**Background**

Packing halls need a floor-standing four-axis palletizing robot arm that lifts cartons and sacks from conveyors and stacks them on pallets around it. Stacking by hand is slow and injures backs. The maker is a builder of heavy machinery. It can't grind gear teeth, and its boring heads don't reach across a deep gap to a second wall.

**Goals**

- Payload 180 kg, gripper included.
- Reach 3,255 mm from the swing axis to the tool's axis.
- At 2,000 mm from the swing axis, the tool face works from 300 to 2,100 mm above the floor.
- Swing through at least 280°, at 120°/s or more; turn the load at 350°/s or more.
- The load stays level over the whole travel, and is held there if power fails.
- Return to a place within ±1 mm.

**Constraints**

- 400 robots a year, at a works cost of about 40,000 dollars each without the control cabinet.
- At most 2,000 kg, lifted complete by a hall crane.
- Existing floor frames have eight M20 anchors, at (±360, ±265) and (±265, ±360) mm from the centre.
- Grippers fit ISO 9409-1-160-11-M12 and need two air lines at 6 bar, fed in at the floor.
- The separate cabinet runs on 400 V three-phase. Its cables must leave the robot at floor level.
- Dusty indoor air, 0 to 45 °C.
- If control fails, end stops on the robot must stop its swing at full speed, load and reach.

# The design

**What the loads ask**

The payload weighs 180 × 9.81 = 1,766 N. Swung at full reach and 120°/s or more, together with the arm's own mass, it sizes the swing drive; held out level, the same two size the arm's drives. Masses below are estimates until the first robot is weighed.

**1. Keep the load level with links, not with a motor**

A powered tilt axis at the wrist would add a drive at the worst place, and would need its own brake to keep the load level. I use two parallelograms instead. The lower arm and a rear link keep an elbow housing level; the upper arm and a rod keep the wrist level.

This also relieves the drives. In a plain serial arm the payload would load the shoulder over 1,220 + 1,470 + 265 mm, or 5,220 N m. With the elbow kept level, the shoulder drive sees only the 1,220 mm arm: 2,150 N m. The rear link carries the rest to the turntable.

**2. Lengths and link offsets**

The shoulder stands 300 ahead of the swing axis and 790 above the floor. Reach is 300 + 1,220 + 1,470 + 265 = 3,255 mm, with the lower arm 90° forward. It goes from 46° back to 95° forward; the upper arm goes from 15° up to 110° down.

If the rear link's pivots stood level with the arm's, its lever would be zero at 90° forward, just at full reach. They stand 540 behind and 270 above, so the lever never drops below 181 mm. The rod stands 415 ahead and 250 above, with a least lever of 134 mm.

**3. Carry the arm's weight on gas springs**

At full reach, weight and payload ask an estimated 8,700 N m of axis 2. A counterweight for 6,800 N m on a 0.6 m lever would weigh 1,150 kg and break the mass limit. Two gas springs push between turntable and rear link. At 90° forward each gives about 21.5 kN on a 159 mm lever: 2 × 21.5 × 0.159 = 6.8 kN m. The drive holds the remaining 1,900 N m.

**4. Drives: few sizes, bought complete**

Cost decides here: one motor size serves axes 1 to 3, and one reducer size serves axes 2 and 3. Cycloidal reducers have little play, and their bearings also carry the joints.

- **Axis 1:** ratio 37.34 × 80 / 22 = 136. It gives 4,300 N m rated and 11,500 peak. The estimated inertia at full reach is 4,350 kg m², so top speed takes about 0.9 s. At 140°/s the motor turns at 3,170 of 3,600 rpm.
- **Axis 2:** 4,900 N m rated, 12,250 peak, against 1,900 with springs at full reach. The worst place is near 55° forward, where the springs' lever is only 101 mm: 8,700 × sin 55° − 2 × 17,200 × 0.101 = about 3,700 N m. The brake holds 72 × 158 = 11,400 N m, enough with empty springs.
- **Axis 3:** the same ratings, against an estimated 3,900 N m.
- **Axis 4:** 450 N m rated, 1,350 peak. An 800 × 600 mm load of 180 kg has 15 kg m² and needs about 0.23 s to reach 400°/s at rated torque, before the motor's own inertia.

**5. Leave the middle of the swing joint to the cables**

A motor on the swing axis would force the cables into an outside loop through 320°. I take a hollow reducer, stand the motor beside it, and bridge the gap with a pinion, an idler and a centre gear. A steel tube of 88.9 bore takes ten lines up the middle, where they only twist.

The gears are hobbed to size before hardening, since their flanks can't be ground. Two meshes with 0.1 mm backlash give 0.2 / 120 / 37.34 × 3,255 = 0.15 mm of play at full reach, to which the reducer's own play and distortion in hardening add; the sum of them must be measured against the ±1 mm. The gear room is filled to an overflow port. The air above takes the grease's swelling, and a valve vents it.

**6. Iron near the floor, aluminium far out**

At 400 a year, patterns and core boxes pay for themselves, and cored castings give closed, stiff sections. Weldments would need fitting, welding and stress relief for each robot. Base, turntable, lower arm, rear link and elbow housing are ductile iron.

The upper arm is aluminium A356 at about 55 kg. The same shape in iron would weigh some 146 kg, and the extra 91 kg would put 1,090 N m more on axis 2. Wrist housing and rod follow it.

**7. One pivot, used four times**

Both ends of the rear link, the elbow and the wrist share a 65 mm pin in two shimmed tapered roller bearings, behind lip seals and caps that keep dust out. With an estimated 34 kN in the rear link, the pin bends over (94.5 − 29.5) mm: 17,000 × 65 / 26,960 = 41 MPa. Pins slide in by hand and have a puller thread.

**8. Stops that survive the drives, not every crash**

Axes 1 to 3 have polyurethane pads 35 mm thick, on stops designed for a 150 kN blow. At full speed and reach the swing carries ½ × 4,350 × 2.44² = 13 kJ; a pad takes an estimated 0.8 kJ. Pads for the whole energy would need some sixteen times the volume and eat into the swing. The cabinet's two-channel limits brake the axis first, but that doesn't make up the shortfall: before release, a sliding stop between long-stroke buffers, sized for the 13 kJ and the motor's push, must replace the swing's block and pads and be shown to stop a swing at full speed, load and reach. The buffers must lie clear of the dog's path, as in the pads' place their length would cut the swing below the brief's 280°.

**Making**

- Large castings: sand moulds, 1.5° draft or more on most walls, 3 mm on machined faces. Each fork ear is bored from its own side, because the boring head can't cross the gap.
- Spring eyes: cast iron, faced and bored.
- Pins, idler shaft and stop dogs: 42CrMo4, turned and ground; spring pins and dogs are also tempered.
- Spacers, end washers, pin plates, cable tube: C45, turned. Stop blocks: C45, milled from sawn bar.
- Caps and output hub: aluminium 6061-T6, turned. Tool flange: 42CrMo4, turned, with its hole circles milled.
- Gears: 16MnCr5, hobbed and case-hardened, bores ground.
- Battery board: FR4. Covers and connector plate: laser-cut sheet. Gaskets: die-cut rubber. Pads: sawn.
- Bought: motors with brakes and encoders, reducers, gas springs, bearings, seals, plugs, screws.

**Cables and hoses**

- Motor cables end at two sockets on the base's rear. Air enters at its front.
- Six lines climb the lower arm; four go on inside the upper arm to the wrist. Clips or bushes hold them on both sides of each joint.
- Motors are wound for 400 V, which keeps the three large ones at 26 A rated and 70 A peak.

**Assembly and service**

1. Fit idler, centre gear and swing reducer into the turntable. Press the tube into the base, lower the turntable on and screw it from below.
2. Anchor the base; fit motor 1 with its pinion.
3. Fit reducer 2, lower arm and motor 2, then pin on the rear link.
4. Pin on the elbow housing; add reducer 3, upper arm and motor 3.
5. Build the wrist on a bench, pin it on and add the rod.
6. Fit the gas springs uncharged, then charge them.
7. Fit harness and covers, grease the reducers, and set the encoders with a pin gauge.

Two holes in the base reach the turntable's screws one after another, so the turntable comes off an anchored base. Motors unbolt from outside; for motor 1 a spring pin comes out first. Before work on motor 1 or 2, both gas springs must be emptied, as each pushes with 15 kN or more. Motors 2 and 3 take their brakes along, so the arm that each holds must first hang from the hall crane.

**Check against the brief**

- Payload 180 kg: holding torques met by estimate; lifting to be tested. With the lower arm right back, reducer 2 carries an estimated 39 of 40.5 kN at rest, so the controller must limit lifting there. Before release, that load and the 51 kN that 2,000 N m of lift would bring, which is above those 40.5, must be worked out from weighed parts and put to the reducer's maker, and the arm's 46° back cut if the bearings can't take them.
- Reach: met, 3,255 mm.
- Height at 2,000 mm: met, from floor level to 2,395 mm.
- Swing: met, 320° at 140°/s. Load turn: met, 400°/s.
- Level load, held without power: met by links and brakes.
- ±1 mm: to be tested.
- Mass: met, 1.6 to 1.7 t by estimate. Four M24 threads in the base take the crane's eyebolts.
- Anchors, tool face, air lines, 400 V, cables at floor level: met.
- Dust and 0 to 45 °C: to be tested.
- Stopping a full-speed swing on the end stops: missed. They take about a quarter of top speed; above that, safety rests on the cabinet.
- Cost: not costed; prices of bought units and castings, and hours of machining and assembly, must be summed against the 40,000 dollars before release. Shared motors, reducers and pivots, and gears made in house, serve it.
- Also to watch: thick places in the first castings need ultrasound, a pad squeezed by a hard blow must be renewed, and a 150 kN blow takes the upper arm's stop noses to about the alloy's limit. A broken nose stops nothing, so before release their roots must be thickened to the margin usual for cast aluminium. With a pad squeezed they clear the lower arm's head by only 1 mm, so this costs some of the upper arm's 110° down, not all of which the brief's heights need. The model still has the unthickened roots, and the swing's block and pads in place of the sliding stop and its buffers.

design.py (build123d, millimetres) builds the pieces and their assembly, and ends with product, the parts list, where each made piece names the folder of its shop programs. Its other words: bodies: what moves as one, the first standing still; joins: how the copies of a body hold; joints: a tree, each at 0 in the pose drawn; loops: pins that close a linkage; couples: gears, screws, belts and cables; cables: drawn only; order: each copy with the way it comes from, and how far; show: about six seconds of the product at work; stands: false if it is held, hung or bolted down; mounted: what a wall, door or bench holds; carries: the load of its use; yearly: how many are made in a year; spec: the ratings, loads, sizes and flows of such a product; drives: what moves each axis; tools: tool points with their payload. Part 1 of 4:

FILE: design.py
"""Four-axis palletizing robot: 180 kg payload, 3255 reach.

Lower arm and rear link keep the elbow housing level; upper arm and rod keep the wrist level.
Links are drawn in the plane of the arm: x to the rear, y up, z along the joint toward the near side.
"""
import math
from collections import namedtuple
from functools import cache
from itertools import pairwise

from build123d import *


# ---- Axes and pose
PAYLOAD = 180
SHOULDER_AHEAD, SHOULDER_HEIGHT = 300, 790
LOWER_ARM, ELBOW_STEP, UPPER_ARM = 1220, 270, 1470
WRIST_AHEAD, FLANGE_DROP = 265, 265
LINK_OFFSET = (540, 270)  # rear link from lower arm: its lever is 181 with the arm right back
ROD_OFFSET = (-415, 250)  # levelling rod from upper arm
SWING, LEAN, RISE = 32, 13.5, 6.5  # axis 1 from the base's front, axis 2 back from upright, axis 3 above level
SWING_RANGE, LEAN_RANGE, RISE_RANGE = 160, (46, -95), (15, -110)

# ---- Castings
DRAFT, POCKET_DRAFT = 1.5, 3
BLEND, SMALL_BLEND, LEAST_BLEND = 8, 5, 3  # where a boss, rib or pocket meets a wall
STOCK = 3  # on every face and bore that is machined
LEAD = 1  # lead-in chamfer of seats
DOWEL, DOWEL_WALL, DOWEL_SLOT = (10, 24), 2, 1  # slotted, ISO 8752: one clocks each carrier, and yields to the pilot that centres it
TOOLING_HOLE = 6.8  # holds a casting down for milling
GAUGE_HOLE = (8, 8)  # one on each side of a joint: the two pins of the zeroing gauge go in when the axis is at zero
GAUGE_ANGLES = {1: 90, 2: 80, 3: 165, 4: 78.75}
# Grease ports: M10 x 1 for taper plugs DIN 906, which come tight on their cone. The thread ends 2 under the plug and the drilled way goes on, so that no plug can pass
PORT_D, PORT_PITCH, PORT_THREAD, TAPER_PLUG_L = 10, 1, 10, 8

# ---- Main pivots: a tapered roller bearing in each ear of the fork, packed with grease under its cap. Pin, cones and cups slide in by hand.
# Between its head and its plate the pin clamps cones, spacers and lug, which locates it; the head is tapped for a puller
PIN_D, PIN_HALF, PIN_PLAY = 65, 108, 0.03
PIN_HEAD, PIN_CIRCLE, PIN_SCREWS, PULLER_THREAD = (72, 7), 40, 3, (16, 24)
PRESS, BEARING_FIT = 0.08, 0.02  # interference of the cable tube, and of bearing rings that are pressed
SHIM = (90, 0.5)  # under each cap, clear of the cage: chosen from 0.1 to 1 to set the preload
BEARING_D, BEARING_W = 100, 27
LUG_R, LUG_HALF, LUG_FACE_D = 72, 59, 92
EAR_R, EAR_IN, EAR_OUT = 78, 68, 112
SPACER_D, SEAL_W = 75, 10
CAP_D, CAP_T, CAP_RECESS, CAP_CIRCLE, CAP_SCREWS = 146, 10, 5, 122, 4

# ---- Rod and gas spring eyes: one sealed double-row bearing 3207 on a stub pin
EYE_R, EYE_HALF, EYE_LIP_D = 52, 23, 62
STUB_D, STUB_SHOULDER_D, JOURNAL_D, END_THREAD = 50, 44, 35, (10, 24)
EYE_BEARING_D, EYE_BEARING_W, WASHER_T = 72, 27, 8
HORN_IN, HORN_OUT, HORN_R = 95, 135, 56
ROD_PLANE, ROD_FACE, ROD_LIP = 165, 20, 15
ROD_FLANGE_D, ROD_FLANGE_T, ROD_FLANGE_CIRCLE = 94, 8, 76
ROD_CAP_D, ROD_CAP_T, ROD_CAP_CIRCLE = 100, 8, 85

# ---- Gas springs
SPRING_FOOT, SPRING_HEAD = (-18, -177), (138, 508)  # from the rear link's lower pivot: on the turntable, on the link
SPRING_PLANE, SPRING_BOSS, SPRING_BOSS_R, STUB_DEPTH, COLLAR = 190, 112, 48, 70, (86, 46)
EYE_HEIGHT, EYE_FOOT, EYE_FOOT_T, EYE_SCREWS = 78, 96, 14, (30, 36)
COLLAR_CIRCLE, COLLAR_SCREWS = 68, 4  # the pins slide out, so that motor 1 can be lifted from under one
COLLAR_THREAD, COLLAR_SINK = (8, 20), (14, 9)  # screws of class 12.9, drawn to 38 N m, keep the collar shut on its boss against the spring
# The pins are tempered to 32 HRC, and the fillet under the collar is ground: over the whole range of axis 2 its stress swings by 190 MPa each way, of 360 that it endures.
STUB_FILLET = 3
EYE_SEAT, EYE_FIT = -EYE_BEARING_W / 2, 0.025  # the lip that puts the bearing on the spring's axis, and its interference
CYLINDER_D, CYLINDER_L, PLUNGER_D, PLUNGER_L = 84, 305, 45, 345

# ---- Motors
Frame = namedtuple("Frame", "side flange front middle rear cap length box spigot circle screw shaft reach key end_screw ring hub")
MAIN = Frame(side=200, flange=22, front=90, middle=190, rear=288, cap=92, length=324, box=(140, 36, 130, 256),
             spigot=114.3, circle=200, screw=12, shaft=35, reach=79, key=(10, 8, 50), end_screw=10, ring=130, hub=55)
SMALL = Frame(side=130, flange=14, front=50, middle=130, rear=186, cap=86, length=225, box=(94, 40, 116, 186),
              spigot=110, circle=145, screw=8, shaft=22, reach=55, key=(6, 6, 32), end_screw=6, ring=114, hub=35)
SPIGOT_L, SHAFT_SHOULDER = 4, 4

# ---- Cycloidal reducers of axes 2 and 3, from the carrier's face
WEB = 45  # from the motor's face to the carrier's
CARRIER_D, CARRIER_CIRCLE, CARRIER_SPIGOT = 245, 200, 5
CARRIER_ANGLES = [90 * k + a for k in range(4) for a in (-20, 0, 20)]
CASE_D, CASE_SPIGOT_D, CASE_CIRCLE, CASE_SCREWS = 325, 284, 304, 24
CASE_FRONT, CASE_BACK, CASE_END, REDUCER_L, CASE_FLOOR = 30, 70, 120, 137, 143
INPUT_SEAL_D, INPUT_SEAL_W, DOWEL_AT = 78, 12, 80
ARM_RATIO = 158  # one less than the reducer's, as its case is the output
PILOT_PLAY = 0.25  # in the arms' seats for the cases; the carriers' seats, which centre the input gears, have none
GREASE_ROOM, GREASE_LEVEL = (124, 17), -35  # in the web, under the carrier's grease ways, and the depth of the inlet that leads there

# ---- Axis 1, heights above the floor
CARRIER_1, CARRIER_1_D, CARRIER_1_CIRCLE, CARRIER_1_SCREWS = 215, 440, 350, 18
CASE_1_BOTTOM, RIM, CASE_1_D, CASE_1_SPIGOT_D, CASE_1_CIRCLE, CASE_1_SCREWS = 232, 300, 564, 514, 540, 24
CASE_1_SPIGOT_L = 33  # it centres the reducer before the gears mesh and the centre bearing enters its seat
MODULE, CENTRE_TEETH, IDLER_TEETH, PINION_TEETH = 3, 80, 44, 22
BACKLASH = 0.1
GEAR_BOTTOM, GEAR_W, GEAR_LINE = 408, 28, -52
IDLER_AT = MODULE * (CENTRE_TEETH + IDLER_TEETH) / 2
MOTOR_1_AT = IDLER_AT + MODULE * (IDLER_TEETH + PINION_TEETH) / 2
SLEEVE_D, SLEEVE_CIRCLE, SLEEVE_BEARING = 130, 160, (165, 440, 18)  # bearing 6826: outside, bottom, width
IDLER_SEAT, IDLER_SHAFT_D, IDLER_BEARING_D, IDLER_BEARING_W = 448, 25, 52, 15
DECK, MOTOR_1_SEAT = 490, 510
TUBE_D, TUBE_BORE, TUBE_BOTTOM, TUBE_SEAL_D, TUBE_SEAL_SEAT, SEAL_SEAT_L = 100, 88.9, 197, 125, 474, 14
SWING_RATIO, GREASE_1_AT = 37.34, 89
PINION_SEAL, PINION_SEAL_SEAT, PINION_COLLAR_L = (75, 100, 10), 20, 26  # under motor 1; the pinion's teeth, 72 across, pass through its lip, which then runs on the collar
# Fluid grease stands up to the overflow port, 13 L, which covers the teeth. The 6 L of air above take its swelling, 0.3 L in 35 K, and a valve in the deck lets off more than 0.2 bar.
OVERFLOW_HEIGHT = 440

# ---- Base: x to its rear
FOOT_HALF, FOOT_TOP, PAD_H, FLOOR_HOLES = 390, 40, 10, (360, 265)
SKIRT_R, SKIRT_TOP, BASE_TOP, BASE_CEILING = 364, 203, 225, 180
FLAT_AT, FLAT_HALF, FLAT_TOP, WINDOW_HEIGHT = 374, 135, 212, 128
COVER, COVER_T, GASKET_T, GASKET_GAP, WINDOW = (230, 140), 3.04, 2, 1.7, (176, 92)
CONNECTOR_T, EARTH_AT, LOCK_WASHER = 4.76, (110, 40), (6.4, 11, 0.7)
STOP_AT, STOP_HEIGHT, STOP_BOSS_TOP = 318, 267, 292
EYEBOLT_AT, FLAT_HOLES, ACCESS_D = 298, (335, 90), 25

# ---- Stops of axes 1, 2 and 3, just past each end. Each bears a blow of 150 kN by its form: blocks have a shear dowel, dogs stand half in sockets, noses are cast on with buttresses.
# The drives push on them with 34 to 56 kN at most. A pad is met over its whole face; squeezed by 60 %, at 140 kN, it has taken 0.8 kJ, which is axis 1 at full reach and a quarter of top speed, and is then renewed.
# The stops don't take a run at top speed: the controller's two-channel limits of place and speed brake the axis before it.
OVERRUN, SQUEEZE = 1, 0.6  # axes 2 and 3 meet their pads so many degrees past each end, which leaves the links room for the squeeze
STOP_BLOCK, STOP_CORNER, STOP_SCREWS, STOP_SINK, PAD = (70, 50, 34), 2, (22, 13), (17.5, 12), (35, 46, 32)
STOP_DOWEL, STOP_DOWEL_IN = (25, 45), 21  # ISO 2338, and its length in the block
STOP_REACH = STOP_BLOCK[0] / 2 + PAD[0]
DOG_D, DOG_PLAY, DOG_L, DOG_1_IN, DOG_3_IN, DOG_SINK, DOG_BOSS_R = 50, 0.05, 128, 72, 62, (26, 18), 42
DOG_1_AT, DOG_3_AT, DOG_3_ANGLE = 348, 224, 90
ARM_STOP_AT, ARM_STOP_ANGLE, ARM_STOP_FACE = 225, 115, 78

# ---- Turntable: the cheek's faces from the middle plane
CHEEK_R, CHEEK_IN, CHEEK_OUT, RECESS_R, MOTOR_2_FACE = 186, 120, 260, 158, 70
CUP_R, RECESS_FLOOR_R, MOTOR_FACE_D = 163, 146, 276

# ---- Lower arm and rear link
ARM_HALF, FOOT_R, FOOT_OUT, ARM_WALL = 75, 186, 112, 18
ARM_PANEL, ARM_ROOM, ARM_BOSS = 50, 34, 78
ARM_WINDOWS = [(-118, 400), (-86, 615), (-55, 935)]  # on the far side
ARM_WINDOW, ARM_COVER = (46, 116), (68, 160)
# The long core runs on through two necks into the cores of foot and fork, which hold it down; the hollow drains through the lower one
ARM_NECKS, ARM_NECK_HALF = [(-62, 18, 125, 230), (-78, -14, 1010, 1166)], 24
ARM_BEAD, ARM_BAND = (3, 8, 250), (4, 88, 1085, 1160)  # on the front: height, half width and ends of the bead along it, and of the band under the fork
ARM_BOSSES = [(-40, 410), (-46, 812)]
LINK_HALF, LINK_WEB, LINK_FOOT_R = 107, 13, 96
LINK_BOSSES, LINK_RIB = [(92, 620), (68, 830)], (30, 988, 84)
BOSS_HOLES = (26, 30)  # pitch and slope of the two threads in each boss, which take eyebolts or the user's brackets

# ---- Elbow housing and upper arm
RING_R, RING_HALF, MOTOR_3_FACE = 186, 80, 35
HUB_START, HUB_R, HUB_STOP_R, UPPER_WALL, PARTING_RISE = 88, 187, 197, 12, 7.4
NOSE_TIP, NOSE_ROOT_R, BUTTRESS_START, NOSE_SLOPE = 244, 12, 126, [(280, 136), (146, 222)]  # the stops' noses: reach, fillet under the face, the buttress's far face, and the cone (r, z) on which they run into the arm
NOSE_BACKS = [(220, 38), (230, 17)]  # the round at the back of the upper and the lower nose: its reach, and how far behind the face; the lower one passes the lower arm's ear at full reach
KEEL = (9, 10, -1330, -30)  # the bead along the arm's lower edge: height, width, and where it starts and ends
UPPER_WINDOWS = [((-720, 70), 150, 72, 0), ((-244, 100), 196, 104, -6)]  # middle, length, height, slope
CORE_WINDOW = ((-470, 78), 150, 76, 0)  # on the far side
BUSHES, BUSH_D = [(-212, 166, 146), (-1200, 30, -50.4)], 44  # where the harness enters and leaves the far side
UPPER_BOSSES = [(-1205, 28, 104), (-590, 108, 250)]  # x, y and the height of their faces
HUB_PORTS, HUB_FACE = [(0, -86), (36, -102)], 313  # grease outlets of reducer 3
FEED_PAD, FEED_PAD_FOOT = [HUB_PORTS[0], polar(200, -76), polar(200, -56), HUB_PORTS[1]], 190  # in the hollow: it holds the outlets, and leads the melt down to the reducer's ring
HUB_PAD, LIFTING_BOSS, TOP_BOSS = (116, -84, 309), (52, 152, 313), (942, 184, 112)
EAR_RELIEF, NECK_BOSS = (320, 63), (-1346, 15)  # the flat that clears the wrist's ears, and the boss in it

# ---- Wrist, heights from its pivot
DRUM_TOP, DRUM_R, DRUM_FOOT_R, DRUM_ROOM_R = -4, 136, 123, 102
MOTOR_4_FACE, CASE_4_TOP, CASE_4_BOTTOM, CARRIER_4 = -70, -150, -207, -211
CASE_4_D, CASE_4_SPIGOT_D, CASE_4_CIRCLE, CASE_4_SCREWS = 244, 202, 226, 16
INPUT_4_SEAL_D, INPUT_4_SEAL_W = 52, 8
HUB_D, FLANGE_T, HUB_CIRCLE, HUB_POCKET = 224, 20, 130, (60, 22)
FLANGE_DOWEL = (10, 60)  # slotted, ISO 8752: it clocks carrier, hub and flange
FLANGE_D, FLANGE_PROUD, TOOL_CIRCLE, TOOL_BORE = 200, 8, 160, 100  # ISO 9409-1-160-11-M12: rim h8, bore H8
WRIST_CHEEK = 138
AIR_PORTS = [(-374, 170), (-366, 126)]
WRIST_RATIO = 56

# ---- Cable clips, each the size of its bundle: the arm's six lines, the wrist's four, and one motor's pair
HARNESS_R, WRIST_HARNESS_R, PAIR_R, CLIP_TAB, CLIP_POST = 16, 12.5, 11, 17, 60

PITCH = {3: 0.5, 4: 0.7, 5: 0.8, 6: 1, 8: 1.25, 10: 1.5, 12: 1.75, 16: 2, 20: 2.5, 24: 3}
TAP_DRILL = {4: 3.3, 5: 4.2, 6: 5, 8: 6.8, 10: 8.5, 12: 10.2, 16: 14, 20: 17.5, 24: 21}
CLEARANCE = {4: 4.5, 5: 5.5, 6: 6.6, 8: 9, 10: 11, 12: 13.5, 16: 17.5, 20: 22}
HEAD_D = {4: 7, 5: 8.5, 6: 10, 8: 13, 10: 16, 12: 18, 16: 24, 20: 30}
COUNTERSINK = 2.24  # ISO 10642, times the thread
UP, DOWN = Vector(0, 0, 1), Vector(0, 0, -1)
ON_FLOOR = (Align.CENTER, Align.CENTER, Align.MIN)
SIDE = Plane.XZ


# ---- Helpers: places
def polar(radius, angle, about=(0, 0)):
    return about[0] + radius * math.cos(math.radians(angle)), about[1] + radius * math.sin(math.radians(angle))


def ring(diameter, count, start=0, about=(0, 0)):
    return [polar(diameter / 2, start + 360 * k / count, about) for k in range(count)]


def corners(x, y):
    return [(x, y), (-x, y), (-x, -y), (x, -y)]


def shifted(point, by, turn=0):
    """point + by, with by first turned."""
    return polar(math.hypot(*by), math.degrees(math.atan2(by[1], by[0])) + turn, point)


def on_rim(radius, angle, z, about=(0, 0)):
    """The plane that touches a round wall."""
    return Plane((*polar(radius, angle, about), z), x_dir=UP, z_dir=(*polar(1, angle), 0))


SHOULDER = (-SHOULDER_AHEAD, SHOULDER_HEIGHT)
ELBOW = shifted(SHOULDER, (0, LOWER_ARM), -LEAN)
AXIS_3 = shifted(ELBOW, (0, ELBOW_STEP))
WRIST = shifted(AXIS_3, (-UPPER_ARM, 0), -RISE)
LINK_FOOT, LINK_HEAD = shifted(SHOULDER, LINK_OFFSET), shifted(ELBOW, LINK_OFFSET)
ROD_REAR, ROD_FRONT = shifted(AXIS_3, ROD_OFFSET), shifted(WRIST, ROD_OFFSET)
SPRING_LOW, SPRING_HIGH = shifted(LINK_FOOT, SPRING_FOOT), shifted(LINK_FOOT, SPRING_HEAD, -LEAN)
MOTOR_1, IDLER = polar(MOTOR_1_AT, GEAR_LINE), polar(IDLER_AT, GEAR_LINE)


# ---- Helpers: outlines and drafted bodies
def belt(circles, inset=0):
    """The face inside a belt that runs anticlockwise round circles (x, y, r); a negative r is a hollow."""
    wheels = [(Vector(x, y), r - inset) for x, y, r in circles]
    if len(wheels) == 1:
        return Face(Wire.make_circle(wheels[0][1], Plane(wheels[0][0])))
    normals = []
    for (a, ra), (b, rb) in pairwise(wheels + wheels[:1]):
        along, lean = (b - a).normalized(), (ra - rb) / (b - a).length
        normals.append(along * lean + Vector(along.Y, -along.X) * math.sqrt(1 - lean * lean))
    edges = []
    for k, (centre, r) in enumerate(wheels):
        before, after, (next_centre, next_r) = normals[k - 1], normals[k], wheels[(k + 1) % len(wheels)]
        turn = math.copysign(math.degrees(math.atan2(before.cross(after).Z, before.dot(after))) * math.copysign(1, r) % 360, r)
        edges.append(Edge.make_three_point_arc(centre + before * r, centre + before.rotate(Axis.Z, turn / 2) * r, centre + after * r))
        edges.append(Edge.make_line(centre + after * r, next_centre + after * next_r))
    return Face(Wire(edges))


def oval(at, length, width, angle=0):
    return [(*polar(way * (length - width) / 2, angle, at), width / 2) for way in (1, -1)]


def block(x0, x1, y0, y1, r):
    return [(x1 - r, y1 - r, r), (x0 + r, y1 - r, r), (x0 + r, y0 + r, r), (x1 - r, y0 + r, r)]


def slab(circles, wide, *narrow, edge=0, draft=DRAFT, inset=0, on=Plane.XY):
    """A belt's outline at height wide, drawn in by the draft toward each height in narrow, where the edge is rounded."""
    slope = math.tan(math.radians(draft))
    with BuildPart() as body:
        loft([belt(circles, inset + slope * abs(z - wide)).moved(Location((0, 0, z))) for z in sorted((wide, *narrow))], ruled=True)
        if edge:
            fillet([e for z in narrow for e in body.edges().filter_by(Plane.XY).filter_by_position(Axis.Z, z - 0.01, z + 0.01)], edge)
    return body.part.moved(on.location)


def turned(profile, rounds=(), on=Plane.XY):
    """A solid of revolution from its half section (r, z); rounds: (index of a corner, radius)."""
    with BuildPart() as body:
        with BuildSketch(Plane.XZ) as section:
            with BuildLine():
                Polyline(*profile, close=True)
            make_face()
            for k, radius in rounds:
                fillet(section.vertices().sort_by_distance(profile[k])[0], radius)
        revolve(axis=Axis.Z)
    return body.part.moved(on.location)


def sleeve(bore, outside, z0, z1):
    return turned([(bore / 2, z0), (outside / 2, z0), (outside / 2, z1), (bore / 2, z1)])


def prism(points, z0, z1, radius=0, on=Plane.XY):
    with BuildPart() as body:
        with BuildSketch(on.offset(z0)):
            with BuildLine():
                FilletPolyline(*points, radius=radius, close=True) if radius else Polyline(*points, close=True)
            make_face()
        extrude(amount=z1 - z0, dir=on.z_dir)
    return body.part


def waisted(circles, widths, edge):
    """A link with a drafted outline, whose half width follows widths, (y, half), in sweeping curves."""
    most = max(half for _, half in widths)
    with BuildPart() as body:
        with BuildSketch(Plane.YZ):
            with BuildLine():
                FilletPolyline(*widths, radius=200)
                mirror(about=Plane.XZ)
                Line(widths[0], (widths[0][0], -widths[0][1]))
                Line(widths[-1], (widths[-1][0], -widths[-1][1]))
            make_face()
        extrude(amount=400, both=True)
        add(slab(circles, 0, -most - 5, most + 5), mode=Mode.INTERSECT)
        rim = [e for e in body.edges() if min(abs(v.Z) for v in e.vertices()) > 1]
        fillet([e for e in rim if abs((e @ 0 - e @ 1).Y) > 1e-3 or e.geom_type != GeomType.LINE], edge)
    return body.part


def eased(rows, count):
    """Rows at even steps along a smooth curve through the given ones, which never overshoots them."""
    steps = [math.hypot(b[0] - a[0], max(abs(v - u) for u, v in zip(a[1:], b[1:]))) for a, b in pairwise(rows)]
    rates = [[(v - u) / h for u, v in zip(a, b)] for (a, b), h in zip(pairwise(rows), steps)]
    slopes = [rates[0], *([2 * p * q / (p + q) if p * q > 0 else 0 for p, q in zip(a, b)] for a, b in pairwise(rates)), rates[-1]]
    out = []
    for i in range(count):
        s, k = i * sum(steps) / (count - 1), 0
        while k < len(steps) - 1 and s > steps[k]:
            s, k = s - steps[k], k + 1
        t, h = s / steps[k], steps[k]
        out.append([(1 + 2 * t) * (1 - t) ** 2 * a + t * (1 - t) ** 2 * h * p + t * t * (3 - 2 * t) * b + t * t * (t - 1) * h * q
                    for a, b, p, q in zip(rows[k], rows[k + 1], slopes[k], slopes[k + 1])])
    return out


# ---- Helpers: machined features
# A seat is a round, flat-bottomed cut: at is the middle of its floor, and it opens along way for depth.
# A fit is finished to H7 and has a lead-in at its mouth, lead wide. A flat is d long and square unless it has a width; it is faced in straight passes.
# A hole is drilled from at along way; it has a pitch if its thread is fine.
Seat = namedtuple("Seat", "at way d depth fit lead", defaults=[False, LEAD])
Flat = namedtuple("Flat", "at way d depth width turn", defaults=[0, 0])
Hole = namedtuple("Hole", "at way d depth tap thread sink reamed pitch", defaults=[0, 0, 0, False, 0])


def tapped(at, way, size, length):
    return Hole(Vector(at), Vector(way), TAP_DRILL[size], length + 3 * PITCH[size], size, length)


def through(at, way, d, length, sink=0):
    return Hole(Vector(at), Vector(way), d, length, sink=sink)


def tapped_through(at, way, size, length):
    return Hole(Vector(at), Vector(way), TAP_DRILL[size], length + 4 * PITCH[size], size, length + 2 * PITCH[size])


def dowel_hole(at, way, d=DOWEL[0], depth=DOWEL[1] / 2 + 1):
    return Hole(Vector(at), Vector(way), d, depth, reamed=True)


def gauge_hole(rim):
    return dowel_hole(rim.origin, -rim.z_dir, *GAUGE_HOLE)


def grease_way(mouth, depth, size=10):
    """Drilled in from a plane, and tapped for a nipple or fitting."""
    return Hole(mouth.origin, -mouth.z_dir, TAP_DRILL[size], depth, size, 13)


def plug_port(mouth, depth):
    """Drilled in from a plane; only its mouth is tapped, for a taper plug."""
    return Hole(mouth.origin, -mouth.z_dir, PORT_D - PORT_PITCH, depth, PORT_D, PORT_THREAD, pitch=PORT_PITCH)


def carried(features, frame):
    """Seats or holes that are given in a plane's coordinates, in those of the piece."""
    return [f._replace(at=frame.from_local_coords(Vector(f.at)), way=frame.from_local_coords(Vector(f.way)) - frame.origin) for f in features]


@cache
def seat_cutter(d, depth, fit, lead):
    r = d / 2
    mouth = [(r, depth - lead), (r + lead, depth), (0, depth)] if fit else [(r, depth), (0, depth)]
    return turned([(0, 0), (r, 0), *mouth])


def flat_cutter(d, depth, width, turn):
    return prism([shifted((0, 0), p, turn) for p in corners(d / 2, (width or d) / 2)], 0, depth)


@cache
def hole_cutter(d, depth, tap, thread, sink, *_):
    r = d / 2
    mouth = [(tap / 2, -2), (tap / 2, thread), (r, thread)] if tap else [(sink / 2, -2), (sink / 2, 0), (r, sink / 2 - r)] if sink else [(r, -2)]
    return turned([(0, -2), *mouth, (r, depth), (0, depth + r * math.tan(math.radians(31)))])


def cutters(features):
    return [{Seat: seat_cutter, Flat: flat_cutter, Hole: hole_cutter}[type(f)](*f[2:]).moved(Plane(f.at, z_dir=f.way).location) for f in features]


def machined(blank, seats, holes):
    with BuildPart() as piece:
        add(blank)
        for features in (seats, holes):
            if features:
                add(cutters(features), mode=Mode.SUBTRACT)
    return piece.part


def clip_holes(*frames):
    return [tapped(at.origin, -at.z_dir, 8, 15) for at in frames]


def boss_holes(x, y, z):
    return [tapped((*p, z), DOWN, 10, 18) for p in ((x, y), polar(*BOSS_HOLES, (x, y)))]


def dog_socket(at, way, depth):
    """From a face at that place, which looks along way."""
    return Seat(Vector(at) - way * depth, way, DOG_D, depth, True)


def dog_hole(socket):
    return tapped(socket.at, -socket.way, 16, 24)


def fork_seats(x, y):
    """Cap faces and the bearing bore through both ears."""
    return [seat for s in (1, -1) for seat in (Seat((x, y, s * EAR_OUT), UP * s, CAP_D + 4, STOCK + 1),
                                               Seat((x, y, s * (EAR_IN - 1)), UP * s, BEARING_D, EAR_OUT - EAR_IN + 1, True))]


def fork_holes(x, y):
    return [tapped((*p, s * EAR_OUT), DOWN * s, 8, 18) for s in (1, -1) for p in ring(CAP_CIRCLE, CAP_SCREWS, 45, (x, y))]


def lug_seats(x, y):
    """Spacer faces and the pin's bore."""
    return [seat for s in (1, -1) for seat in (Seat((x, y, s * LUG_HALF), UP * s, LUG_FACE_D, STOCK + 1), Seat((x, y, 0), UP * s, PIN_D, LUG_HALF, True))]


def stub_seats(x, y):
    """Faces and bores for the two pins of the gas springs."""
    return [seat for s in (1, -1) for seat in (Seat((x, y, s * SPRING_BOSS), UP * s, 2 * SPRING_BOSS_R + 4, STOCK + 1),
                                               Seat((x, y, s * (SPRING_BOSS - STUB_DEPTH)), UP * s, STUB_D, STUB_DEPTH, True, STUB_FILLET))]


def stub_holes(x, y):
    return [tapped((*p, s * SPRING_BOSS), DOWN * s, *COLLAR_THREAD) for s in (1, -1) for p in ring(COLLAR_CIRCLE, COLLAR_SCREWS, 45, (x, y))]


def horn_seats(x, y):
    return [Seat((x, y, -HORN_IN), UP, ROD_FLANGE_D + 4, STOCK + 1), Seat((x, y, -HORN_OUT - 0.5), UP, STUB_D, HORN_OUT - HORN_IN + 0.5, True)]


def horn_holes(x, y):
    return [tapped((*p, -HORN_IN), DOWN, 8, 18) for p in ring(ROD_FLANGE_CIRCLE, 6, 0, (x, y))]


def motor_seats(frame, face_d, kind=Seat):
    """Under a motor, whose flange lies on z = 0 with the shaft downward."""
    return [kind((0, 0, 0), UP, face_d, STOCK + 1), Seat((0, 0, -SPIGOT_L - 1), UP, frame.spigot, SPIGOT_L + 1, True)]


def motor_holes(frame):
    return [tapped((*p, 0), DOWN, frame.screw, 2 * frame.screw - 2) for p in ring(frame.circle, 4, 45)]


def web_seats(boss_r):
    """The wall between motor and reducer of axes 2 and 3, from the motor's face."""
    return [*motor_seats(MAIN, MOTOR_FACE_D), Seat((0, 0, -22), UP, INPUT_SEAL_D, 22 - SPIGOT_L - 1, True),
            *[Seat((*polar(CARRIER_CIRCLE / 2, a), -17), UP, 26, 17) for a in CARRIER_ANGLES],
            Seat((0, 0, -WEB - CARRIER_SPIGOT), DOWN, 2 * boss_r + 2, STOCK + 1), Seat((0, 0, -WEB), DOWN, CARRIER_D, CARRIER_SPIGOT, True), Seat((0, 0, GREASE_ROOM[1] - WEB), DOWN, *GREASE_ROOM)]


def web_holes():
    return [*motor_holes(MAIN), dowel_hole((*polar(DOWEL_AT, 45), -WEB), UP), *[through((*polar(CARRIER_CIRCLE / 2, a), -17), DOWN, CLEARANCE[16], WEB - 16) for a in CARRIER_ANGLES]]


def to_grease_room(inlet):
    """The depth of a way that is drilled in between the web's screws."""
    return round(math.hypot(inlet.origin.X, inlet.origin.Y) - GREASE_ROOM[0] / 2)


def case_seats():
    """An arm's seat for the reducer case, from the motor's face."""
    return [Seat((0, 0, -WEB - CASE_BACK), UP, CASE_D + 5, STOCK + 1), Seat((0, 0, -WEB - CASE_END - 3), UP, CASE_SPIGOT_D + PILOT_PLAY, CASE_END + 3 - CASE_BACK, True)]


def case_holes():
    return [tapped((*p, -WEB - CASE_BACK), DOWN, 12, 28) for p in ring(CASE_CIRCLE, CASE_SCREWS)]


def case_room(on, mouth):
    """The cored room for a reducer in an arm, from the motor's face."""
    seat, bore, skirt = -WEB - CASE_BACK + STOCK, CASE_SPIGOT_D / 2 - STOCK, CASE_D / 2 + 3
    floor = -WEB - CASE_FLOOR - 5
    return turned([(0, floor), (bore - 1.5, floor), (bore, seat), (skirt, seat), (skirt + (mouth - seat) * math.tan(math.radians(DRAFT)), mouth), (0, mouth)], [(1, 4)], on)


def fork_gap(points):
    """The cored room between two ears."""
    with BuildPart() as gap:
        with BuildSketch():
            with BuildLine():
                FilletPolyline(*points, radius=25, close=True)
            make_face()
        extrude(amount=EAR_IN, both=True, taper=DRAFT)
    return gap.part


def cored(x, y, d, z0, z1):
    """A cored hole that is machined to d."""
    return Solid.make_cylinder(d / 2 - STOCK, z1 - z0, Plane((x, y, z0)))


# ---- Base
BASE_FOOT = [(*shifted((0, 0), (FOOT_HALF - 30, s * (FLOOR_HOLES[1] + 4)), 90 * k), 30) for k in range(4) for s in (-1, 1)]
FLOOR_BOLTS = [shifted((0, 0), (FLOOR_HOLES[0], s * FLOOR_HOLES[1]), 90 * k) for k in range(4) for s in (-1, 1)]
BASE_TOOLING, BASE_DOWEL = [p for a in (42, 58) for p in corners(*polar(245, a))], (145, 0)
COVER_SCREWS = [(x * (COVER[0] / 2 - 12), y * (COVER[1] / 2 - 12)) for x in (-1, 0, 1) for y in (-1, 1)]
BASE_STOP = Plane((0, -STOP_AT, STOP_HEIGHT), x_dir=(1, 0, 0), z_dir=(0, -1, 0))
EYEBOLTS = corners(EYEBOLT_AT, EYEBOLT_AT)  # four M24 lift the whole robot, with its arm folded
ACCESS_HOLES = ring(CASE_1_CIRCLE, 2)  # behind the windows: each turntable screw is turned over one of them, so the turntable comes off a base that stays anchored
BASE_INLET = Plane((*polar(GREASE_1_AT, 210), BASE_CEILING), z_dir=DOWN)  # under one of the carrier's grease ways
# Posts for the clips of the arm's harness and of the cables of motors 1 and 2: x points from the screw to the ring
BASE_POSTS = [Plane((*p, BASE_CEILING), x_dir=(*polar(1, a), 0), z_dir=DOWN) for p, a in (((25, 120), 180), ((122, -48), 90), ((78, -120), 65))]


def flat_face(way):
    """The drafted flat at the rear (1) or front (-1) of the base."""
    lean = math.radians(DRAFT)
    return Plane((way * (FLAT_AT - (WINDOW_HEIGHT - PAD_H) * math.tan(lean)), 0, WINDOW_HEIGHT), x_dir=(0, way, 0), z_dir=(way * math.cos(lean), 0, math.sin(lean)))


@cache
def base_body():
    with BuildPart() as body:
        add(slab(BASE_FOOT, PAD_H, FOOT_TOP, edge=5))
        for k in range(4):
            pad = [(*shifted((0, 0), p, 90 * k), 24) for p in ((FOOT_HALF - 30, FLOOR_HOLES[1] + 4), (FLOOR_HOLES[1] + 4, FOOT_HALF - 30), (190, FOOT_HALF - 30), (FOOT_HALF - 30, 190))]
            add(slab(pad, PAD_H, -STOCK, draft=5))
        add(turned([(0, PAD_H + 5), (SKIRT_R + 9, PAD_H + 5), (SKIRT_R + 9, FOOT_TOP - 0.5), (SKIRT_R, FOOT_TOP - 0.5), (SKIRT_R - 9, SKIRT_TOP), (290, BASE_TOP), (0, BASE_TOP)], [(3, 8), (4, 12), (5, 30)]))
        fillet(body.edges(Select.NEW), SMALL_BLEND)
        for way in (1, -1):
            add(slab(block(*sorted((way * 292, way * FLAT_AT)), -FLAT_HALF, FLAT_HALF, 14), PAD_H, FLAT_TOP, edge=6))
            fillet(body.edges(Select.NEW), SMALL_BLEND)
        add(slab([(0, 0, SKIRT_R - 9)], 170, STOP_HEIGHT - 27, edge=4) & slab(block(-140, 140, -400, -292, 8), 170, STOP_HEIGHT))
        fillet(body.edges(Select.NEW), BLEND)
        add(slab(block(-66, 66, -STOP_AT - STOCK - 2, -290, 8), BASE_TOP - 10, STOP_BOSS_TOP, edge=4))
    return body.part


@cache
def base_room():
    """The hollow under the base, between its ribs. It drains to the floor through a gap too low for a finger."""
    with BuildPart() as room:
        add(turned([(0, -10), (SKIRT_R - 17, -10), (SKIRT_R - 27, BASE_CEILING + 6), (230, BASE_CEILING + 18), (205, BASE_CEILING - STOCK), (0, BASE_CEILING - STOCK)], [(2, 12)]))
        for way in (1, -1):
            add(slab(block(*sorted((way * 295, way * (FLAT_AT - 20))), -FLAT_HALF + 20, FLAT_HALF - 20, 16), -10, FLAT_TOP - 28, edge=6))
        for angle in (30, 70, 110, 150, 210, 250, 290, 330):
            add(slab(oval(polar(300, angle), 170, 23, angle), BASE_TOP, 24, edge=5), mode=Mode.SUBTRACT)
    return room.part


def base_windows():
    return [slab(block(-WINDOW[0] / 2, WINDOW[0] / 2, -WINDOW[1] / 2, WINDOW[1] / 2, 20), 6, -40, on=flat_face(way)) for way in (1, -1)]


@cache
def base_casting():
    with BuildPart() as casting:
        add(base_body())
        add(base_room(), mode=Mode.SUBTRACT)
        add([*base_windows(), cored(0, 0, TUBE_D, BASE_CEILING - 10, BASE_TOP + 5)], mode=Mode.SUBTRACT)
    return casting.part


BASE_SEATS = [Seat((0, 0, CARRIER_1), UP, CARRIER_1_D, BASE_TOP - CARRIER_1, True), Seat((0, 0, TUBE_BOTTOM), UP, TUBE_D - PRESS, CARRIER_1 - TUBE_BOTTOM, True),
              Flat((0, -STOP_AT - 4, STOP_HEIGHT - 26), UP, 140, 52, 8), *[Seat((*p, FOOT_TOP - 2), UP, d, 3) for places, d in ((FLOOR_BOLTS, 42), (EYEBOLTS, 54)) for p in places],
              *[Flat((*p, 0), DOWN, 230, STOCK + 1) for p in corners(277, 277)], Seat((0, 0, BASE_CEILING), DOWN, CARRIER_1_CIRCLE + 40, STOCK + 1)]
BASE_HOLES = [dowel_hole((*BASE_DOWEL, CARRIER_1), DOWN), tapped((*EARTH_AT, BASE_CEILING), UP, 6, 13), *[through((*p, FOOT_TOP - 2), DOWN, CLEARANCE[20], FOOT_TOP) for p in FLOOR_BOLTS],
              *[through((*p, CARRIER_1), DOWN, CLEARANCE[16], CARRIER_1 - BASE_CEILING + 1) for p in ring(CARRIER_1_CIRCLE, CARRIER_1_SCREWS)],
              *[h for way in (1, -1) for h in carried([tapped((*p, 0), DOWN, 6, 13) for p in COVER_SCREWS], flat_face(way))],
              *carried([dowel_hole((0, 0, 0), DOWN, STOP_DOWEL[0], 30), *[tapped_through((*p, 0), DOWN, 10, 28) for p in corners(*STOP_SCREWS)]], BASE_STOP),
              *[tapped_through((*p, FOOT_TOP - 2), DOWN, 24, FOOT_TOP - 2) for p in EYEBOLTS], *[tapped((*p, FLAT_TOP), DOWN, 12, 16) for p in corners(*FLAT_HOLES)],
              *[through((*p, BASE_TOP), DOWN, ACCESS_D, 36) for p in ACCESS_HOLES], grease_way(BASE_INLET, CARRIER_1 - BASE_CEILING + 1), *clip_holes(*BASE_POSTS),
              gauge_hole(on_rim(SKIRT_R - 8, GAUGE_ANGLES[1], 180))]
BASE_CLAMPS = [through((*p, BASE_TOP), DOWN, TOOLING_HOLE, 40) for p in BASE_TOOLING]


def make_base():
    return machined(base_casting(), BASE_SEATS, BASE_HOLES + BASE_CLAMPS)


# ---- Turntable
JOINT_2 = Plane(SIDE.from_local_coords((*SHOULDER, MOTOR_2_FACE)), x_dir=SIDE.x_dir, z_dir=SIDE.z_dir)
MOTOR_1_FACE = Plane((*MOTOR_1, MOTOR_1_SEAT))
TURNTABLE_PARTING = 470
DOG_1_SOCKET = dog_socket((0, DOG_1_AT, RIM), DOWN, DOG_1_IN)
# The gear room's overflow, its drain, and the port of its relief valve
GEAR_ROOM_PORTS, RELIEF_PORT = [on_rim(308, 70, OVERFLOW_HEIGHT), on_rim(298.5, 70, RIM + 52)], Plane((150, 190, DECK))
DECK_HOLES = [on_rim(315, 224, DECK + 6), Plane((*polar(296, 264), DECK))]
# Reducer 2 is greased from a nipple beside its motor; the way that crosses under it is plugged at the cup's rim
CROSS_WAY_2, INLET_2 = on_rim(CUP_R - 2.5, -33, GREASE_LEVEL), Plane((*polar(130, -33), 0))
LIFTING_LUG = polar(372, 146)
# For milling, three clamping pads are cast on round the far side of the deck, and the casting has a machined flat to lie on at each side
CLAMP_PADS, CLAMP_PAD = [Plane(Rot(0, 0, a) * Pos(332, 0, TURNTABLE_PARTING)) for a in (-2, 45, 118)], (40, 124, 24)
FAR_REST, NEAR_REST = Flat((0, DOG_1_AT + DOG_BOSS_R + 9, DECK - 78), UP, 100, 75, 6, 180), Flat((MOTOR_1[0], MOTOR_1[1] - 115, 454), (0, -1, 0), 110, STOCK + 1, 270)
TURNTABLE_EYEBOLTS = [(*polar(388, 146), 532), (0, DOG_1_AT, DECK - 4)]  # M20; the third sling goes through the tower's bore
# Clips for the arm's harness and for the cables of motors 1 and 2: x points from the screw to the ring
TURNTABLE_CLIPS = [Plane((15, 190, DECK), x_dir=(-1, 0, 0), z_dir=UP), Plane((200, 138, DECK), x_dir=(0, -1, 0), z_dir=UP), Plane((-15, STOCK - CHEEK_IN, 672), x_dir=DOWN, z_dir=(0, 1, 0))]
TOWER = [(130, DECK - 10, 30), (256, DECK - 10, 30), (*shifted(LINK_FOOT, (46, 32)), 22), (*shifted(LINK_FOOT, (-46, 32)), 22), (140, 905, 50)]
# The rib ties the tower to the cheek against the rear link's pull and push, and runs into both in wide blends
TIE_RIB, TIE_RIB_TOP, TIE_RIB_BLEND = [(36, -130, 20), (112, -38, 24)], 780, 24
# Height, then the rounded corners (x, y, r) of the pedestal under the cheek.
PEDESTAL = [(DECK - 12, [(-10, -175, 24), (-222, 60, 62), (-186, -136, 72), (-66, -238, 56)]),
            (535, [(-18, -158, 24), (-272, -30, 48), (-240, -162, 66), (-100, -224, 54)]),
            (595, [(-28, -146, 24), (-372, -146, 24), (-305, -198, 56), (-140, -210, 52)]),
            (665, [(-48, -146, 24), (-402, -146, 24), (-350, -204, 52), (-170, -206, 52)]),
            (SHOULDER_HEIGHT, [(-78, -146, 24), (-436, -146, 24), (-400, -202, 52), (-190, -202, 52)])]
# The same for its hollow. The front corners stand further in where the walls slope, as these carry the arm
PEDESTAL_HOLLOW = [(DECK - 12, [(-10, -175, 8), (-210, 26, 42), (-180, -134, 56), (-66, -238, 40)]),
                   (535, [(-18, -158, 8), (-260, -76, 26), (-232, -159, 50), (-100, -224, 38)]),
                   (575, [(-24, -148, 8), (-314, -150, 14), (-276, -186, 42), (-128, -214, 36)]),
                   (600, [(-30, -146, 8), (-354, -156, 14), (-308, -199, 40), (-143, -210, 36)]),
                   (665, [(-48, -146, 8), (-392, -156, 14), (-350, -204, 36), (-170, -206, 36)]),
                   (SHOULDER_HEIGHT, [(-78, -146, 8), (-430, -156, 14), (-400, -202, 36), (-190, -202, 36)])]
PEDESTAL_FLOOR, PEDESTAL_CEILING = DECK + 14, SHOULDER_HEIGHT - 24  # of its hollow

# The leads of motor 2 are drawn in with their plugs on, 46 x 63 x 73: through the pedestal's window, 95 x 150, and the way in the recess's floor, 104 x 80
PEDESTAL_WINDOW, CABLE_WAY_2 = [(-112, 578, 30), (-72, 578, 30), (-84, 668, 30), (-112, 640, 30)], block(-SHOULDER_AHEAD - 44, -SHOULDER_AHEAD + 60, -226, -146, 22)


def at_stop_2(end, radial, past):
    """A place on the cheek, so far past the pad of the lower arm when that is at its rear (0) or front (1) stop."""
    s = (-1, 1)[end]
    return shifted(SHOULDER, (ARM_STOP_AT + radial, s * (STOP_REACH + past)), ARM_STOP_ANGLE - LEAN_RANGE[end] + s * OVERRUN)


def pedestal(sections):
    rows = eased([(z, *[v for circle in circles for v in circle]) for z, circles in sections], 13)
    with BuildPart() as body:
        loft([belt(list(zip(row[0::3], row[1::3], row[2::3]))).moved(Location((0, 0, z))) for z, *row in rows])
    return body.part


def ribbed(wall):
    """A wall with the tie rib blended into it."""
    with BuildPart() as body:
        add(wall)
        add(slab(TIE_RIB, DECK - 4, TIE_RIB_TOP, edge=TIE_RIB_BLEND / 2, draft=1.1))
        fillet(body.edges(Select.NEW).filter_by_position(Axis.Z, DECK, SHOULDER_HEIGHT), TIE_RIB_BLEND)
    return body.part

@cache
def turntable_body():
    skirt = [(0, RIM - STOCK), (288, RIM - STOCK), (296, RIM + 30), (311, TURNTABLE_PARTING), (310, DECK), (0, DECK)]
    motor_boss = [(*shifted(MOTOR_1, p), 40) for p in corners(78, 78)]
    plate = [(*at_stop_2(0, -7, 25), 44), (-188, 966, 26), (-330, 800, 60), (*at_stop_2(1, -7, 25), 44), (-150, DECK + 10, 24), (36, DECK + 10, 24), (30, 775, 30)]
    tower = slab(TOWER, 0, -LUG_HALF - STOCK, LUG_HALF + STOCK, edge=8, draft=0, on=SIDE)
    with BuildPart() as body:
        add(turned(skirt, [(2, 60), (4, 8)]))
        add(slab(motor_boss, TURNTABLE_PARTING, 403, MOTOR_1_SEAT - 5, edge=7))
        add(slab([(*shifted(MOTOR_1, p), 16) for p in corners(85, 85)], DECK, MOTOR_1_SEAT + STOCK))
        for p, r, bottom in (((-108, -84), 32, 424), ((112, -94), 22, 414)):
            add(slab([(*shifted(MOTOR_1, p), r)], TURNTABLE_PARTING, bottom, MOTOR_1_SEAT - 13, edge=6))
        add(slab([(*MOTOR_1, 106), (*polar(90, GEAR_LINE), 196)], 410, 350, edge=26))
        fillet(body.edges(Select.NEW), BLEND)
        add(slab([(*MOTOR_1, 68), (*polar(110, GEAR_LINE), 168)], 360, RIM - STOCK, edge=14))
        add(slab(block(-DOG_BOSS_R - 4, DOG_BOSS_R + 4, 286, DOG_1_AT + DOG_BOSS_R + 4, 8), TURNTABLE_PARTING, RIM - STOCK, DECK - 4, edge=4))
        add(slab(block(-DOG_BOSS_R - 2, DOG_BOSS_R + 2, DOG_1_AT, FAR_REST.at[1] + 1, 4), TURNTABLE_PARTING, FAR_REST.at[2] + 1, DECK - 5))
        add([slab(block(-CLAMP_PAD[0], CLAMP_PAD[0] / 2, -CLAMP_PAD[1] / 2, CLAMP_PAD[1] / 2, 10), 0, -CLAMP_PAD[2], edge=3, on=pad) for pad in CLAMP_PADS])
        add(slab([(0, DOG_1_AT, DOG_D / 2 - 4)], RIM - STOCK, RIM + DOG_1_IN - 22, draft=5), mode=Mode.SUBTRACT)
        add(slab([(*LIFTING_LUG, 42), (*polar(285, 146), 55)], 520, 500, 532, edge=5))
        add(slab([(*polar(340, 146), 24), (*polar(250, 146), 30)], DECK - 8, 568, edge=8))
        fillet(body.edges(Select.NEW), LEAST_BLEND)
        add(slab([(*polar(318, 146), 20), (*polar(270, 146), 20)], DECK - 4, 436, edge=12))
        fillet(body.edges(Select.NEW), SMALL_BLEND)
        add(pedestal(PEDESTAL))
        fillet(body.edges(Select.NEW), BLEND)
        add(turned([(0, CHEEK_IN), (CHEEK_R, CHEEK_IN), (CHEEK_R - 10, CHEEK_OUT), (0, CHEEK_OUT)], [(1, 4), (2, 8)], Plane(SIDE.from_local_coords((*SHOULDER, 0)), x_dir=SIDE.x_dir, z_dir=SIDE.z_dir)))
        add(slab([(*SHOULDER, CUP_R)], CHEEK_IN + 5, MOTOR_2_FACE - WEB - CARRIER_SPIGOT - STOCK, on=SIDE))
        fillet(body.edges(Select.NEW), SMALL_BLEND)
        add(slab(plate, CHEEK_IN - STOCK, CHEEK_IN + 36, edge=6, on=SIDE))
        add(tower)
        fillet(body.edges(Select.NEW), BLEND)
        for end in (0, 1):
            add(prism([at_stop_2(end, *p) for p in ((-25, 0), (25, 0), (8, 50), (-33, 50))], ARM_HALF + 6, CHEEK_IN, 6, SIDE))
            fillet(body.edges(Select.NEW), LEAST_BLEND)
        add(ribbed(tower))
        wider_plate = slab(plate, CHEEK_IN - STOCK, CHEEK_OUT, inset=-4 * TIE_RIB_BLEND, on=SIDE)
        add(ribbed(wider_plate) & slab(plate, CHEEK_IN - STOCK, ARM_HALF, CHEEK_IN, on=SIDE))  # this blend runs out over the plate's edge
        for s in (1, -1):
            add(slab([(162, 540, 24), (222, 540, 24), (238, 968, 24), (190, 968, 24), (160, 890, 28)], s * (LUG_HALF + 10), s * 14, edge=10, draft=POCKET_DRAFT, on=SIDE), mode=Mode.SUBTRACT)
            fillet(body.edges(Select.NEW), SMALL_BLEND)
        add(slab([(*SPRING_LOW, SPRING_BOSS_R)], 0, -SPRING_BOSS - STOCK, SPRING_BOSS + STOCK, on=SIDE))
        fillet(body.edges(Select.NEW), BLEND)
        add(turned([(0, STOCK), (RECESS_FLOOR_R, STOCK), (RECESS_R, CHEEK_OUT - MOTOR_2_FACE + 2), (0, CHEEK_OUT - MOTOR_2_FACE + 2)], [(1, 8)], JOINT_2), mode=Mode.SUBTRACT)
        fillet(body.edges(Select.NEW), SMALL_BLEND)
    return body.part


@cache
def gear_room():
    """The cored grease room of axis 1."""
    bore, ceiling = CASE_1_SPIGOT_D / 2 - STOCK, DECK - 26
    with BuildPart() as room:
        add(turned([(0, RIM - STOCK), (bore, RIM - STOCK), (bore, RIM + 40), (274, RIM + 70), (280, ceiling), (0, ceiling)], [(3, 20), (4, 12)]))
        add(slab([(*MOTOR_1, 84), (*polar(150, GEAR_LINE), 124)], ceiling - 1, 376, edge=14))
        add(slab([(*MOTOR_1, 46), (*polar(200, GEAR_LINE), 66)], 390, 336, edge=14))
        add(slab(block(-24, 24, 240, DOG_1_AT + 20, 16), RIM + 138, RIM + DOG_1_IN + 42))
        add(slab([(0, 0, 102)], ceiling + 5, SLEEVE_BEARING[1] - STOCK, draft=8), mode=Mode.SUBTRACT)
        add(slab([(*IDLER, 27)], ceiling + 5, IDLER_SEAT - STOCK, draft=8), mode=Mode.SUBTRACT)
        add(cored(0, 0, SLEEVE_BEARING[0], 400, SLEEVE_BEARING[1] + SLEEVE_BEARING[2] - STOCK))
        add(cored(0, 0, TUBE_D + 16, 400, DECK))
        add(cored(*MOTOR_1, 96, 400, MOTOR_1_SEAT + STOCK))
    return room.part


@cache
def pedestal_room():
    """The pedestal is hollow and open to the far side; the cables of motor 2 leave it through the floor of the recess."""
    with BuildPart() as room:
        add(pedestal(PEDESTAL_HOLLOW))
        add(slab(PEDESTAL_WINDOW, 150, 40, on=SIDE))
        add(Solid.make_box(700, 400, PEDESTAL_CEILING - PEDESTAL_FLOOR, Plane((-600, -400, PEDESTAL_FLOOR))), mode=Mode.INTERSECT)
        add(slab([(*SHOULDER, CHEEK_R - 4)], 60, 300, draft=0.5, on=SIDE), mode=Mode.SUBTRACT)
        add(slab(CABLE_WAY_2, 598, 665))
    return room.part


@cache
def turntable_casting():
    with BuildPart() as casting:
        add(turntable_body())
        add(gear_room(), mode=Mode.SUBTRACT)
        add(pedestal_room(), mode=Mode.SUBTRACT)
        add([c.moved(SIDE.location) for c in (cored(*SHOULDER, INPUT_SEAL_D - 6, 0, 90), cored(*SHOULDER, GREASE_ROOM[0], 0, MOTOR_2_FACE - WEB + GREASE_ROOM[1] - STOCK),
                                              cored(*LINK_FOOT, PIN_D, -80, 80), cored(*SPRING_LOW, STUB_D, -160, 160))], mode=Mode.SUBTRACT)
    return casting.part


TURNTABLE_SEATS = [*[Seat((*p, RIM), DOWN, d, STOCK + 1) for p, d in (((0, 0), 586), (polar(280, GEAR_LINE), 184), ((0, DOG_1_AT - 6), 144))], DOG_1_SOCKET,
                   Seat((0, 0, RIM + CASE_1_SPIGOT_L + 1), DOWN, CASE_1_SPIGOT_D, CASE_1_SPIGOT_L + 1, True),
                   Seat((0, 0, SLEEVE_BEARING[1]), DOWN, 210, STOCK + 1), Seat((0, 0, SLEEVE_BEARING[1] + SLEEVE_BEARING[2]), DOWN, SLEEVE_BEARING[0], SLEEVE_BEARING[2], True),
                   Seat((*IDLER, IDLER_SEAT), DOWN, 58, STOCK + 1), Seat((*IDLER, IDLER_SEAT + 12), DOWN, IDLER_SHAFT_D, 12, True),
                   Seat((0, 0, TUBE_SEAL_SEAT - SEAL_SEAT_L), DOWN, SLEEVE_BEARING[0] - 11, 2), Seat((0, 0, TUBE_SEAL_SEAT), DOWN, TUBE_SEAL_D, SEAL_SEAT_L, True),
                   *carried([*motor_seats(MAIN, MAIN.side + 2, Flat), Seat((0, 0, -PINION_SEAL_SEAT), UP, PINION_SEAL[1], PINION_SEAL_SEAT - SPIGOT_L - 1, True)], MOTOR_1_FACE), *carried(web_seats(CUP_R), JOINT_2),
                   *carried([*lug_seats(*LINK_FOOT), *stub_seats(*SPRING_LOW)], SIDE), FAR_REST, NEAR_REST]
TURNTABLE_HOLES = [*[plug_port(p, 44) for p in GEAR_ROOM_PORTS], plug_port(RELIEF_PORT, 30), *[tapped((*p, RIM), UP, 12, 22) for p in ring(CASE_1_CIRCLE, CASE_1_SCREWS, 7.5)], dog_hole(DOG_1_SOCKET),
                   tapped((*IDLER, IDLER_SEAT + 12), UP, 12, 22), *carried(motor_holes(MAIN), MOTOR_1_FACE), *carried([*web_holes(), plug_port(CROSS_WAY_2, to_grease_room(CROSS_WAY_2)), grease_way(INLET_2, -GREASE_LEVEL - 3)], JOINT_2),
                   *carried([*stub_holes(*SPRING_LOW), gauge_hole(on_rim(CHEEK_R - 1.5, GAUGE_ANGLES[2], CHEEK_IN + 20, SHOULDER))], SIDE), *clip_holes(*TURNTABLE_CLIPS),
                   gauge_hole(on_rim(DOG_1_AT + DOG_BOSS_R + 2, GAUGE_ANGLES[1], 390)), *[tap(at, DOWN, 20, 32) for tap, at in zip((tapped_through, tapped), TURNTABLE_EYEBOLTS)], *[tapped(at.origin, -at.z_dir, 10, 18) for at in DECK_HOLES]]
TURNTABLE_CLAMPS = [*[h for pad in CLAMP_PADS for h in carried([through((4, y, 0), DOWN, TOOLING_HOLE, CLAMP_PAD[2] + 1) for y in range(-45, 46, 18)], pad)],
                    *[through((*polar(28, 146 + a, LIFTING_LUG), 532), DOWN, TOOLING_HOLE, 34) for a in (-75, 75)],
                    *carried([*[through((x, z, 14), DOWN, TOOLING_HOLE, 30) for x in (170, 220) for z in range(560, 801, 40)],
                              *[through((*at_stop_2(end, -15, 66), CHEEK_IN + 36), DOWN, TOOLING_HOLE, 40) for end in (0, 1)]], SIDE)]


def make_turntable():
    return machined(turntable_casting(), TURNTABLE_SEATS, TURNTABLE_HOLES + TURNTABLE_CLAMPS)


# ---- Lower arm
ARM_BACK = [(590, 560, -600), (1792, 640, -1800)]
ARM_OUTLINE = [(0, 0, FOOT_R - 3), *ARM_BACK, (0, LOWER_ARM, EAR_R), (-50, LOWER_ARM - 46, 72), (100, 190, 330)]
FOOT_BACK, FOOT_PORTS = MOTOR_2_FACE - WEB - CASE_FLOOR - 23, [(0, 80), (0, -80)]  # grease outlets of reducer 2
ARM_COVER_TURN, ARM_COVER_PITCH = 85, ARM_COVER[1] - 22
ARM_COVER_SCREWS = [p for at in ARM_WINDOWS for p in ring(ARM_COVER_PITCH, 2, ARM_COVER_TURN, at)]
ARM_JOINT = Plane((0, 0, MOTOR_2_FACE))
ARM_STOP = Plane((*polar(ARM_STOP_AT, ARM_STOP_ANGLE), ARM_STOP_FACE), x_dir=(*polar(1, ARM_STOP_ANGLE - 90), 0), z_dir=UP)
ARM_CLIPS = [Plane((*p, -ARM_BOSS), x_dir=(1, 0, 0), z_dir=DOWN) for p in ARM_BOSSES]
# The fork's floor falls to the rear, clear of the elbow housing when the front stop's pad is squeezed
ARM_GAP = [(-190, LOWER_ARM - 20), (-30, LOWER_ARM - 84), (170, LOWER_ARM - 284), (170, LOWER_ARM + 130), (-190, LOWER_ARM + 130)]


def grown(hollows, by):
    return [(x, y, r - by) for x, y, r in hollows]


@cache
def lower_arm_body():
    panel = [(-20, 312, 26), *grown(ARM_BACK, 18), (-37, 1045, 50), (-170, 312, 26)]
    with BuildPart() as body:
        add(waisted(ARM_OUTLINE, [(-250, ARM_HALF), (900, ARM_HALF), (1130, EAR_OUT + STOCK), (LOWER_ARM + 100, EAR_OUT + STOCK)], 12))
        add(slab([(0, 0, FOOT_R)], 0, -30, FOOT_OUT + STOCK, edge=4))
        fillet(body.edges(Select.NEW), BLEND)
        for s in (1, -1):
            add(slab(panel, s * (EAR_OUT + 10), s * ARM_PANEL, edge=14, draft=POCKET_DRAFT, inset=-3), mode=Mode.SUBTRACT)
            fillet(body.edges(Select.NEW), BLEND)
        add(turned([(0, -ARM_HALF + 5), (169, -ARM_HALF + 5), (160, FOOT_BACK), (0, FOOT_BACK)], [(2, 22)]))
        fillet(body.edges(Select.NEW), BLEND)
        for x, y in ARM_BOSSES:
            add(slab([(x, y, 27), (x + 14, y, 27)], 0, -ARM_BOSS, ARM_BOSS, edge=4))
            fillet(body.edges(Select.NEW), BLEND)
        add(slab(block(-40, 40, -28, 28, 6), -10, STOCK, on=ARM_STOP))
        for height, half, start, end in ((*ARM_BEAD, ARM_BAND[2] + 10), ARM_BAND):
            add(slab(ARM_OUTLINE, 0, -half, half, edge=height - 0.5, inset=-height) & slab(block(-300, -100, start, end, 4), 0, -EAR_OUT, EAR_OUT))
    return body.part


@cache
def lower_arm_room():
    """The arm is a hollow box between its sunk side panels."""
    outline = [(26, 226, 24), *grown(ARM_BACK, ARM_WALL), (-13, 1020, 24), (-78, 1050, 24), (-150, 235, 58), (-176, 108, 18), (0, 0, -176)]
    with BuildPart() as room:
        add(slab(outline, 0, -ARM_ROOM, ARM_ROOM, edge=10))
        for neck in ARM_NECKS:
            add(slab(block(*neck, 10), 0, -ARM_NECK_HALF, ARM_NECK_HALF, edge=8))
        for at in ARM_WINDOWS:
            add(slab(oval(at, ARM_WINDOW[1], ARM_WINDOW[0], ARM_COVER_TURN), -ARM_ROOM + 12, -ARM_PANEL - 20))
    return room.part


@cache
def lower_arm_casting():
    with BuildPart() as casting:
        add(lower_arm_body())
        add([lower_arm_room(), case_room(ARM_JOINT, FOOT_OUT + STOCK - MOTOR_2_FACE), fork_gap(ARM_GAP)], mode=Mode.SUBTRACT)
        add(cored(0, LOWER_ARM, BEARING_D, -130, 130), mode=Mode.SUBTRACT)
    return casting.part


LOWER_ARM_SEATS = [*carried(case_seats(), ARM_JOINT), *fork_seats(0, LOWER_ARM), Seat((0, 0, FOOT_OUT), UP, 2 * FOOT_R + 2, STOCK + 1), Flat(ARM_STOP.origin, UP, 84, STOCK + 1, 60, ARM_STOP_ANGLE + 90)]
LOWER_ARM_HOLES = [*[plug_port(Plane((*p, FOOT_BACK), z_dir=DOWN), 22) for p in FOOT_PORTS], *[tapped_through((*p, -ARM_PANEL), UP, 6, ARM_PANEL - ARM_ROOM) for p in ARM_COVER_SCREWS],
                   *clip_holes(*ARM_CLIPS), *carried(case_holes(), ARM_JOINT), *fork_holes(0, LOWER_ARM), *[h for p in ARM_BOSSES for h in boss_holes(*p, ARM_BOSS)],
                   *carried([dowel_hole((0, 0, 0), DOWN, STOP_DOWEL[0], 26), *[tapped((*p, 0), DOWN, 10, 21) for p in corners(*STOP_SCREWS)]], ARM_STOP),
                   gauge_hole(on_rim(FOOT_R - 2.5, GAUGE_ANGLES[2], FOOT_OUT - 14))]
LOWER_ARM_CLAMPS = [*[through((x, y, s * ARM_BOSS), DOWN * s, TOOLING_HOLE, ARM_BOSS + 1) for x, y in ARM_BOSSES for s in (1, -1)], *[through((*p, FOOT_BACK), UP, TOOLING_HOLE, 20) for p in FOOT_PORTS]]


def make_lower_arm():
    return machined(lower_arm_casting(), LOWER_ARM_SEATS, LOWER_ARM_HOLES + LOWER_ARM_CLAMPS)
